We sell replacement hardware for electric guitars and supply makers of budget instruments. We need a fixed bridge, without tremolo, for solid-body seven-string guitars whose bodies are already drilled.

1. Volume: 20,000 a year.
2. Strings: seven, 10.5 mm apart (63 mm over the outer two), 0.25 to 1.6 mm thick. Each pulls with up to 90 N, all the time.
3. Body: flat top. Four holes for 4 mm countersunk wood screws (90 degree heads, 8 mm across) lie on one line across the body, 5.25 and 26.25 mm each side of the centreline.
4. The strings come up through the body from behind. The lowest string's hole is 6.1 mm in front (neck side) of the screw line, and each next one is 0.8 mm further forward.
5. Length setting: each string's end must be adjustable by itself, from 14 to 19 mm in front of the screw line on the two lowest strings and from 16 to 21 mm on the others.
6. Height setting: each string from 8.5 to 11 mm above the body, at any length setting.
7. The player makes both settings with ordinary hand tools, with the bridge on the guitar. Settings must hold during play and through a string change, without rattles.
8. Space on the body: at most 95 mm across and 45 mm along the strings, adjusters included.
9. The player's palm rests on the bridge. No adjuster may stand more than 1 mm above the surface round it there.
10. The strings must be earthed through the bridge to a bare wire laid under it.
11. Mass: at most 150 g without the mounting screws.
12. Glossy black all over, and resistant to sweat.

Our shop and suppliers cover casting, pressing, machining, moulding, spring making, heat treatment, plating and painting, and we buy standard fasteners.

The designer's answer:

**What the strings ask of the bridge**

1. A string rises from the body and leaves toward the neck, so at worst it turns through 90 degrees. It then pulls its support down with 90 N and forward with 90 N, a resultant of 90 × √2 = 127 N. Seven strings pull forward with 630 N. The load never goes away, so stresses in a soft metal must stay low.

2. The body fixes the screw holes and string holes. That rules out a common bar on two posts, which needs other holes, and seven separate small bridges, which four screws can't hold. I choose one plate with seven separate saddles.

**Fitting seven saddles into a 10.5 mm pitch**

3. Each saddle has the string in its middle, so it stands on two height screws, one each side. Two M3 screws and a 1.9 mm wide groove take 3 + 1.9 + 3 = 7.9 mm. A narrow 8 mm saddle with its own guide rails would have almost no metal left outside the threads. I use nearly the whole pitch: 10.35 mm, or 0.15 mm between neighbours. Plating 0.024 mm thick on each face leaves 0.1 mm. The saddles then guide each other, and the plate's side walls, 73.8 mm apart at the floor, hold the row with about 0.2 mm a side.

4. The saddle is 20 mm long and 5.5 mm high. A slot 3.7 mm wide and 8.6 mm long goes right through it. From the slot's front a ramp of 5.4 mm radius carries the string up to its groove. The groove's root radius is 0.8 mm, half the thickest string.

**Setting the length without losing it**

5. A clamp screw from above would be simple, but the setting is lost each time it is loosened. I put an M3 screw through a rear wall into each saddle. It moves the saddle 0.5 mm a turn, and its lead angle of 3.4 degrees locks itself. The string pulls the head against the wall.

6. With the string off, a spring round the screw does that job. It has 0.4 mm wire, is 4.5 mm across and 16 mm long when free, with six working coils. Its rate is 81,500 × 0.4⁴ / (8 × 4.1³ × 6) = 0.63 N/mm. It gives 2.0 N at the longest playing gap of 12.8 mm and 7.4 N at the shortest, 4.2 mm.

7. The screws must not block the strings. An 18 mm screw would leave only 1.2 mm of the lowest string's hole open, too little for a 1.6 mm string. The lowest string therefore gets a 16 mm screw, and the second takes the same, since it covers the range asked there too. On the others, 16 mm would stop the string's end at 19.9 mm in front of the screw line, short of the 21 mm asked, so they get 18 mm.

8. The string holes are 4 mm. With the lowest saddle fully forward, 1.74 mm of its hole stays open. A 3.5 mm hole would leave 1.49 mm.

**Setting the height by tilting**

9. The height screws lift the saddle's nose, and saddle and length screw tilt together about the rear wall. At the shortest gap the tilt is nearly 7 degrees. Across the 2.45 mm wall an M3 screw then needs a hole of about 3.3 mm, so I drill 3.6 mm.

10. The height screws are 6 mm set screws. At the lowest setting they stand 0.35 mm above the saddle's flat top and about 0.8 mm above the sloping nose. Screws of 8 mm would fail the palm limit.

11. The length screw's head bears on its lower rim, 2.8 mm off the axis. The bending is 90 × 2.8 = 252 N·mm. On the 2.39 mm thread root that makes 188 MPa, plus 20 MPa of tension: about 210 MPa. The spring's pull of up to 7.4 N raises that to about 226 MPa, against roughly 320 MPa yield for class 4.8.

**A plate that holds 630 N and sinks its screw heads**

12. The floor is 3 mm thick, so the countersunk heads lie flush and the saddles can pass over them. In a 2 mm bent steel plate a head would use the full thickness, and the bends would leave open corners under the palm. A zinc casting gives closed, rounded corners and thick side walls.

13. The rear wall is 2.7 mm thick at the floor. With the pull taken at screw height, 3.5 mm up, the bending is 630 × 3.5 / (73.8 × 2.7² / 6) = 25 MPa, against a yield of about 200 MPa for zinc.

**Making 20,000 plates and 140,000 saddles**

- **Plate:** zinc die casting, which pays for its die at this number. It has one straight pull, 2 degrees of draft and rounded inside corners. String holes and countersinks are cored. The underside is faced to seat flat. The seven rear holes lie across the pull, so they are drilled. Then it is tumbled and plated.
- **Saddle:** zinc die casting with 1.5 degrees of draft. Slot, ramp and groove all open along the pull. The three threads are tapped after plating, because 0.024 mm on each flank would close a thread by about 0.1 mm.
- **Finish:** black nickel on plate and saddles. It conducts, where paint would cut the earth path.
- **Spring:** coiled, stress relieved and blackened. All seven are the same.
- **Bought:** two M3 × 16 and five M3 × 18 pan-head screws, and fourteen M3 × 6 socket set screws, all blackened.

**Putting it together**

1. Drive two height screws into each saddle until their tips stand out equally.
2. Pass a length screw through the rear wall from behind, the short ones on the two lowest strings.
3. Slip a spring over it from inside.
4. Bring the saddle in from the open front and turn the screw into it against the spring.
5. On the guitar, take off the saddles with their length screws and springs (each saddle lies beside a mounting hole), lay the earth wire, screw the plate down, and refit them all.

**Check against the brief**

1. Volume: suits the dies. Not costed.
2. Strings: pitch met, 10.5 mm. Room met: the 1.6 mm string has 1.74 mm at the tightest setting, and 2.6 mm at the 19 mm asked with the saddle level. Holding 90 N all the time isn't shown: the stresses worked out above are below yield, but slow creep of the zinc is to be tested.
3. Mounting holes: met, 5.25 and 26.25 mm from the centreline, heads flush.
4. String holes: met, on the body's pattern, from 6.1 mm in front of the screw line in steps of 0.8 mm.
5. Length: met. The ranges are 13.3 to 19.9 mm on the two lowest strings and 14.6 to 21.9 mm on the others. A fully raised saddle leans back, which brings the front ends to about 19.3 and 21.3 mm, still enough for 19 and 21 mm.
6. Height: met, 8.05 to 11.4 mm for 8.5 to 11 mm.
7. Tools: a 1.5 mm hex key reaches the height screws from above. A cross-head driver reaches the length screws from behind, but only 6.5 mm above the body. At the steepest tilt its line meets the body 6.5 / tan 7° = 53 mm back, too near for an ordinary driver, so hex-socket heads for a short key must be worked out; the room is to be tested. Holding the settings without rattles is to be tested; with the strings off, only thread friction holds the height screws.
8. Space: met, 83 × about 40.6 mm over the screw heads at their steepest tilt, within 95 × 45 mm.
9. Palm: met, about 0.8 mm at worst, of 1 mm allowed; the length screws' heads lie below the top of the rear wall.
10. Earth: a metal path through saddle, screws and plate; resistance to be tested.
11. Mass: met, about 130 g of 150 g (plate 79, saddles 37, steel 14).
12. Black finish: met on plate and saddles. The gloss of the blackened steel is to be tested, and so is sweat resistance, above all of the unplated threads. Blackening protects steel only while oiled, so the screws and springs need a tougher black coat that conducts before release.

**Trade-offs I accept**

- There is no forward stop. Beyond the playing range the spring on an 18 mm screw falls to about 0.3 N, and any saddle finally comes off its screw.
- At the forward end of the length range and at the top of the height range only about 2.2 mm of full thread is engaged.
- Tapping leaves only about 0.55 mm of zinc outside each height screw.
- At its shortest the spring reaches 8 × 7.4 × 4.1 / (π × 0.4³) = about 1,210 MPa, close to half the wire's strength, which is the limit for a static spring. The wire must therefore reach 2,420 MPa.
- The zinc grooves will wear under the strings; how fast is still to be tested.

design.py (build123d, millimetres) builds the pieces and their assembly, and ends with product, the parts list, where each made piece names the folder of its shop programs. Its other words: bodies: what moves as one, the first standing still; joints: a tree, each at 0 in the pose drawn; followers: pushed along until they touch; springs: their two ends; order: each copy with the way it comes from, and how far; show: about six seconds of the product at work; stands: false if it is held, hung or bolted down; mounted: what a wall, door or bench holds; part_of: the larger machine; carries: the load of its use; yearly: how many are made in a year; spec: the ratings, loads, sizes and flows of such a product.

FILE: design.py
"""Seven-string hardtail guitar bridge. +x points to the neck, +y to the bass side."""
from math import radians, sqrt, tan

from build123d import *


STRINGS, PITCH = 7, 10.5
STRING_Y = [(STRINGS // 2 - i) * PITCH for i in range(STRINGS)]  # bass first
TENSION = 90  # newtons a string

# Baseplate
PLATE_L, PLATE_W, FLOOR = 38, 83, 3
REAR_W, TAPER_L, TAPER_R = 80.5, 14, 80  # the sides draw in toward the rear corners
CORNER_R = 6.5
WALL, WALL_H = 2.8, 10.5
TRAY_W, TRAY_R = 73.8, 3.5  # the side walls keep the row of saddles within 0.2 a side
LEVEL_L, FRONT_H, FRONT_R = 8, 8.5, 1.5  # the side walls fall toward the front
RIM_R, EDGE_R = 1, 0.5
PLATE_DRAFT = 2
UNDER_CHAMFER = 0.5  # round the underside
HOLE_CHAMFER = 0.3  # under the string holes
STRING_HOLE_D, STRING_MOUTH_D = 4, 5
STRING_HOLE_X, STRING_HOLE_STEP = 19.7, 0.8  # the row slants back toward the bass side
MOUNT_D, MOUNT_SINK_D = 5.2, 8.4  # a DIN 7997 wood screw of 4, with its 90 degree head, lies flush
MOUNT_X = 11.2  # the saddles beside a hole are taken off to drive its screw
SCREW_HOLE_D, SCREW_Z = 3.6, 6.5  # ISO 273 coarse for M3, so that the screw can tilt
STRING_HOLES = [(STRING_HOLE_X - STRING_HOLE_STEP * y / PITCH, y) for y in STRING_Y]
MOUNT_HOLES = [(MOUNT_X, k * PITCH) for k in (2.5, 0.5, -0.5, -2.5)]

# Saddle
SADDLE_L, SADDLE_H = 20, 5.5
SADDLE_W = PITCH - 0.15  # plating leaves 0.1 between neighbours
NOSE_R, SADDLE_EDGE_R, SLOT_EDGE_R = 3.5, 0.4, 0.3
SADDLE_DRAFT = 1.5
SLOT_X, SLOT_L, SLOT_W = 4, 8.6, 3.7
SLOT_LEAD_IN = 0.6  # a chamfer underneath guides the string's end into the slot
CREST_X, RAMP_R = 17.5, 5.4  # the string leaves the ramp at its crest
GROOVE_DEPTH, GROOVE_R = 0.6, 0.8  # a 90 degree vee with a round root
FOOT_X, FOOT_SPAN = 16.7, 6  # the height screws
FEET = [(FOOT_X, side * FOOT_SPAN / 2) for side in (1, -1)]

# Screws, M3 x 0.5
THREAD, LEAD, TIP_CHAMFER = 3, 0.5, 0.35
HEAD_D, HEAD_H, HEAD_RIM = 5.6, 2.4, 1  # ISO 7045 pan head, class 4.8
SHORT_L, LONG_L = 16, 18  # the two bass screws are short, so that their tips leave the string holes open
SCREW_LS = [SHORT_L] * 2 + [LONG_L] * (STRINGS - 2)
CROSS_L, CROSS_W, CROSS_DEPTH, CROSS_ANGLE = 3.2, 0.7, 1.8, 60  # No. 1 cross recess
SET_SCREW_L, KEY, KEY_DEPTH = 6, 1.5, 2  # ISO 4026, about flush with the saddle, where the palm rests

# Spring
SPRING_D, WIRE, COILS = 4.5, 0.4, 6
SPRING_FREE = 16  # it still presses as the saddle leaves its screw

# Settings. All seven springs are one part; a letter only names the length that its saddle squeezes it to
FITTED = {"A": 11.6, "B": 10.8, "C": 10.1, "D": 9}
SETTINGS = "BBABBCD"
# Intonation is the gap from rear wall to saddle. With an open way for the string and 2.5 or more of thread engaged,
# it is played from 4.2 to 10.8 on the short screws and from 5.5 to 12.8 on the long ones.
GAP_MIN, GAP_MAX = 4.2, {SHORT_L: 13.5, LONG_L: 15.5}  # from nearly closed coils until the saddle is off its screw
DROP, RISE = 0.6, 2.75  # height: from the nose on the floor until 2.5 of thread is left
TILT_DOWN, TILT_UP = 2, 7.5  # what that height takes at the smallest gap

LEAN = tan(radians(PLATE_DRAFT))
ROCK_Z = SCREW_Z - HEAD_D / 2  # screw and saddle rock on the head's lower rim
HEAD_X = ROCK_Z * LEAN
SEAT_X = WALL - (SCREW_Z - SPRING_D / 2 - FLOOR) * LEAN
SADDLE_Z = SCREW_Z - SADDLE_H / 2
RAMP_Z = SADDLE_H - GROOVE_DEPTH - RAMP_R
SADDLES = [(SEAT_X + FITTED[letter], y) for letter, y in zip(SETTINGS, STRING_Y)]
ON_END = (Align.CENTER, Align.CENTER, Align.MIN)
HANGING = (Align.CENTER, Align.CENTER, Align.MAX)
FROM_REAR = (Align.MIN, Align.CENTER)


def plate_outline():
    with BuildSketch() as outline:
        side = [(0, REAR_W / 2), (TAPER_L, PLATE_W / 2), (PLATE_L, PLATE_W / 2)]
        Polygon(*[(x, -y) for x, y in side], *side[::-1], align=None)
        fillet(vertices().group_by(Axis.X)[1], TAPER_R)
        fillet(vertices().group_by(Axis.X)[0], CORNER_R)
    return outline.sketch


def plate_casting():
    """The tray with its cored holes."""
    with BuildPart() as tray:
        extrude(plate_outline(), WALL_H, taper=PLATE_DRAFT)
        with BuildSketch(Plane.XZ):  # fall of the side walls
            with BuildLine():
                start, end = (LEVEL_L, WALL_H), (PLATE_L, FRONT_H)
                TangentArc(start, end, tangent=(1, 0))
                Polyline(end, (PLATE_L, WALL_H), start)
            make_face()
        extrude(amount=PLATE_W, both=True, mode=Mode.SUBTRACT)
        fillet(edges().filter_by(Axis.Y).group_by(Axis.Z)[1], FRONT_R)
        fillet(edges().group_by(Axis.Z)[-1].sort_by(Axis.X)[0], RIM_R)
        with BuildSketch(Plane.XY.offset(FLOOR)):
            with Locations((WALL, 0)):
                Rectangle(PLATE_L, TRAY_W, align=FROM_REAR)
            fillet(vertices().group_by(Axis.X)[0], TRAY_R)
        extrude(amount=WALL_H, taper=-PLATE_DRAFT, mode=Mode.SUBTRACT)
        floor_edges = lambda: faces().filter_by(Plane.XY).sort_by(Axis.Z)[1].edges().sort_by(Axis.X)
        fillet(floor_edges()[:-1], EDGE_R)  # foot of the walls
        fillet(floor_edges()[-1], EDGE_R)  # front lip, and on round the walls' inner rim
        for places, d, mouth in ((STRING_HOLES, STRING_HOLE_D, STRING_MOUTH_D), (MOUNT_HOLES, MOUNT_D, MOUNT_SINK_D)):
            with Locations(*places):
                Cone(d / 2, d / 2 + FLOOR * LEAN, FLOOR, align=ON_END, mode=Mode.SUBTRACT)
                with Locations((0, 0, FLOOR)):
                    Cone(0, mouth / 2, mouth / 2, align=HANGING, mode=Mode.SUBTRACT)
    return tray.part


def make_baseplate():
    with BuildPart() as plate:
        add(plate_casting())
        underside = faces().sort_by(Axis.Z)[0]
        string_holes = [e for e in underside.edges() if e.is_closed and 2 * e.radius < STRING_MOUTH_D]
        chamfer(string_holes, HOLE_CHAMFER)
        chamfer(faces().sort_by(Axis.Z)[0].outer_wire().edges(), UNDER_CHAMFER)
        with BuildSketch(Plane.YZ):
            with Locations(*[(y, SCREW_Z) for y in STRING_Y]):
                Circle(SCREW_HOLE_D / 2)
        extrude(amount=WALL, mode=Mode.SUBTRACT)
    return plate.part


def string_way():
    """The saddle's slot, and the grooved ramp that rises out of it."""
    hub = (CREST_X, 0, RAMP_Z)
    vee = RAMP_R - GROOVE_R * (sqrt(2) - 1)
    with BuildPart() as way:
        with BuildSketch():
            with Locations((SLOT_X + SADDLE_L / 2, 0)):
                SlotOverall(SADDLE_L, SLOT_W)
        extrude(amount=SADDLE_H, taper=-SADDLE_DRAFT)
        with BuildSketch(Plane(hub, x_dir=(0, 1, 0), z_dir=(1, 0, 0))):
            Polygon((-SLOT_W, 0), (SLOT_W, 0), (SLOT_W, vee + SLOT_W), (0, vee), (-SLOT_W, vee + SLOT_W), align=None)
            fillet(vertices().group_by(Axis.Y)[1], GROOVE_R)
        revolve(axis=Axis(hub, (0, 1, 0)), mode=Mode.SUBTRACT)
        with BuildSketch():
            with Locations((SLOT_X + SLOT_L / 2, 0)):
                SlotOverall(SLOT_L, SLOT_W)
        extrude(amount=SADDLE_H, taper=-SADDLE_DRAFT)
    return way.part


def slot_lead_in():
    with BuildPart() as lead_in:
        with BuildSketch():
            with Locations((SLOT_X + SLOT_L / 2, 0)):
                SlotOverall(SLOT_L + 2 * SLOT_LEAD_IN, SLOT_W + 2 * SLOT_LEAD_IN)
        extrude(amount=SLOT_LEAD_IN, taper=45)
    return lead_in.part


def saddle_casting():
    """The saddle before its three threads."""
    with BuildPart() as block:
        with BuildSketch():
            Rectangle(SADDLE_L, SADDLE_W, align=FROM_REAR)
        extrude(amount=SADDLE_H, taper=SADDLE_DRAFT)
        fillet(edges().group_by(Axis.Z)[-1].sort_by(Axis.X)[-1], NOSE_R)
        fillet([e for e in edges() if e.center().Z > 0.1 and e.center().X < SADDLE_L - 2 * NOSE_R], SADDLE_EDGE_R)
        add(string_way(), mode=Mode.SUBTRACT)
        rim = edges().group_by(Axis.Z)[-1].filter_by_position(Axis.Y, -SLOT_W, SLOT_W)
        fillet(rim.filter_by_position(Axis.X, SLOT_X / 2, SLOT_X + SLOT_L), SLOT_EDGE_R)
        add(slot_lead_in(), mode=Mode.SUBTRACT)
    return block.part


def make_saddle():
    with BuildPart() as saddle:
        add(saddle_casting())
        with Locations(*FEET):
            Hole(THREAD / 2)
        with BuildSketch(Plane.YZ):  # thread for the intonation screw
            with Locations((0, SADDLE_H / 2)):
                Circle(THREAD / 2)
        extrude(amount=SLOT_X + SLOT_W / 2, mode=Mode.SUBTRACT)
    return saddle.part


def make_spring(letter):
    with BuildPart() as spring:
        with BuildSketch():
            Circle(SPRING_D / 2)
            Circle(SPRING_D / 2 - WIRE, mode=Mode.SUBTRACT)
        extrude(amount=FITTED[letter])
    return spring.part


def make_intonation_screw(length):
    with BuildPart() as screw:
        with BuildSketch(Plane.XZ):
            with BuildLine():
                Polyline((0, HEAD_H), (0, 0), (HEAD_D / 2, 0), (HEAD_D / 2, HEAD_RIM))
                TangentArc((0, HEAD_H), (HEAD_D / 2, HEAD_RIM), tangent=(1, 0))
            make_face()
        revolve(axis=Axis.Z)
        with BuildSketch(Plane.XZ, Plane.YZ):
            with Locations((0, HEAD_H)):
                Trapezoid(CROSS_L, CROSS_DEPTH, CROSS_ANGLE, rotation=180, align=(Align.CENTER, Align.MIN))
        extrude(amount=CROSS_W / 2, both=True, mode=Mode.SUBTRACT)
        Cylinder(THREAD / 2, length, align=HANGING)
        chamfer(edges().sort_by(Axis.Z)[0], TIP_CHAMFER)
    return screw.part


def make_height_screw():
    with BuildPart() as screw:
        Cylinder(THREAD / 2, SET_SCREW_L, align=HANGING)
        chamfer(edges().filter_by(GeomType.CIRCLE), TIP_CHAMFER)
        with BuildSketch():
            RegularPolygon(KEY / 2, 6, major_radius=False)
        extrude(amount=-KEY_DEPTH, mode=Mode.SUBTRACT)
    return screw.part


def fitted_screws(length):
    screw = make_intonation_screw(length)
    return [Pos(HEAD_X, y, SCREW_Z) * Rot(0, -90, 0) * screw for own, y in zip(SCREW_LS, STRING_Y) if own == length]


def fitted_springs(letter):
    spring = make_spring(letter)
    return [Pos(SEAT_X, y, SCREW_Z) * Rot(0, 90, 0) * spring for own, y in zip(SETTINGS, STRING_Y) if own == letter]


if __name__ == "__main__":
    saddle, set_screw = make_saddle(), make_height_screw()
    assembly = Compound(children=[
        make_baseplate(),  # Baseplate-1
        *[Pos(x, y, SADDLE_Z) * saddle for x, y in SADDLES],  # Saddle
        *fitted_screws(SHORT_L),  # Short intonation screw
        *fitted_screws(LONG_L),  # Intonation screw
        *[Pos(x + u, y + v, FLOOR + SET_SCREW_L) * set_screw for x, y in SADDLES for u, v in FEET],  # Height screw
        *fitted_springs("A"),  # Spring A
        *fitted_springs("B"),  # Spring B
        *fitted_springs("C"),  # Spring C
        *fitted_springs("D"),  # Spring D
    ])


def turned(mm):
    """Degrees of an M3 screw for that travel."""
    return round(mm / LEAD * 360)


def tapped(start, end):
    return {"male": False, "d": THREAD, "pitch": LEAD, "from": start, "to": end}


SCREW_NAMES = {SHORT_L: "Short intonation screw", LONG_L: "Intonation screw"}
bodies, joints, followers, springs = {"plate": ["Baseplate-1"]}, [], [], []
order = [{"put": ["Baseplate-1"]}]
for n, (letter, length, (x, y)) in enumerate(zip(SETTINGS, SCREW_LS, SADDLES), 1):
    block, coil = f"Saddle-{n}", f"Spring {letter}-{SETTINGS[:n].count(letter)}"
    screw = f"{SCREW_NAMES[length]}-{SCREW_LS[:n].count(length)}"
    feet = [f"Height screw-{2 * n - 1}", f"Height screw-{2 * n}"]
    travel = [FITTED[letter] - GAP_MAX[length], FITTED[letter] - GAP_MIN]
    bodies |= {f"spring {n}": [coil], f"saddle {n}": [block], f"screw {n}": [screw], f"foot {n}a": feet[:1], f"foot {n}b": feet[1:]}
    joints += [
        {"name": f"tilt {n}", "type": "hinge", "on": "plate", "moves": f"spring {n}",
         "at": [HEAD_X, y, ROCK_Z], "axis": [0, -1, 0], "range": [-TILT_DOWN, TILT_UP]},
        {"name": f"travel {n}", "type": "slide", "on": f"spring {n}", "moves": f"saddle {n}",
         "at": [x, y, SCREW_Z], "axis": [-1, 0, 0], "range": travel},
        {"name": f"intonation {n}", "type": "screw", "on": f"saddle {n}", "moves": f"screw {n}",
         "at": [x, y, SCREW_Z], "axis": [1, 0, 0], "pitch": LEAD, "range": [turned(mm) for mm in travel], "comes_out": True}]
    for side, (u, v), after in zip("ab", FEET, ({f"height {n}b": turned(-DROP)}, {f"height {n}a": turned(RISE)})):
        joints.append({"name": f"height {n}{side}", "type": "screw", "on": f"saddle {n}", "moves": f"foot {n}{side}",
                       "at": [x + u, y + v, SCREW_Z], "axis": [0, 0, -1], "pitch": LEAD,
                       "range": [turned(-DROP), turned(RISE)], "after": after})
    followers += [{"joint": f"travel {n}", "between": [screw, "Baseplate-1"], "toward": -1},
                  {"joint": f"tilt {n}", "between": [feet[0], "Baseplate-1"], "toward": -1}]
    springs.append({"copy": coil, "from": ["plate", [SEAT_X, y, SCREW_Z]], "to": [f"saddle {n}", [x, y, SCREW_Z]]})
    order += [{"group": f"saddle {n}", "steps": [{"put": [block]}, {"put": feet, "from": [0, 0, 1], "travel": 10}]},
              {"put": [screw], "from": [-1, 0, 0], "travel": 20},
              {"put": [coil], "from": [1, 0, 0], "travel": 40},
              {"put": [f"@saddle {n}"], "from": [1, 0, 0], "travel": 50}]

# A usual set-up: wound and plain strings each step back toward the bass, and the heights follow the fingerboard's arch.
SHOW_GAPS, SHOW_RISES = (5.8, 7, 8.5, 10, 8, 9.5, 11), (0.8, 1.5, 1.9, 2, 1.9, 1.5, 0.8)
intonated = {f"intonation {n}": turned(FITTED[k] - gap) for n, (k, gap) in enumerate(zip(SETTINGS, SHOW_GAPS), 1)}
arched = {f"height {n}{side}": turned(rise) for n, rise in enumerate(SHOW_RISES, 1) for side in "ab"}

BLACK_NICKEL = "#17171b"  # black nickel, which conducts and earths the strings; named by its colour

product = {
    "name": "Seven-string hardtail guitar bridge",
    "yearly": 20000,
    "pieces": {
        "Baseplate": {"folder": "baseplate", "material": "zinc", "finish": BLACK_NICKEL},
        "Saddle": {"folder": "saddle", "material": "zinc", "finish": BLACK_NICKEL,
                   "threads": [tapped([0, 0, SADDLE_H / 2], [SLOT_X, 0, SADDLE_H / 2]),
                               *[tapped([u, v, 0], [u, v, SADDLE_H]) for u, v in FEET]]},
        **{f"Spring {k}": {"folder": f"spring_{k.lower()}", "material": "spring steel", "finish": "blackened steel"} for k in FITTED},
        **{name: {"bought": f"ISO7045 M3x{length}", "finish": "blackened steel"} for length, name in SCREW_NAMES.items()},
        "Height screw": {"bought": f"ISO4026 M3x{SET_SCREW_L}", "finish": "blackened steel"}},
    "bodies": bodies, "joints": joints, "followers": followers, "springs": springs, "order": order,
    "show": [{"move": intonated, "seconds": 2.5}, {"move": arched, "seconds": 2},
             {"move": dict.fromkeys(intonated | arched, 0), "seconds": 1.5}],
    "part_of": "electric guitar", "stands": False, "mounted": ["Baseplate-1"],
    "carries": [{"on": [f"Saddle-{n + 1}" for n in range(STRINGS)], "newtons": STRINGS * TENSION}],
    # At worst a string turns 90 degrees over the ramp, and pulls down and forward with its full tension.
    "spec": {"size": [PLATE_L + HEAD_H, PLATE_W, WALL_H], "grams": 130,
             "loads": [{"on": f"Saddle-{n}", "newtons": round(TENSION * sqrt(2)), "way": [1, 0, -1],
                        "at": [x + CREST_X - RAMP_R / sqrt(2), y, SADDLE_Z + RAMP_Z + RAMP_R / sqrt(2)]}
                       for n, (x, y) in enumerate(SADDLES, 1)]},
}
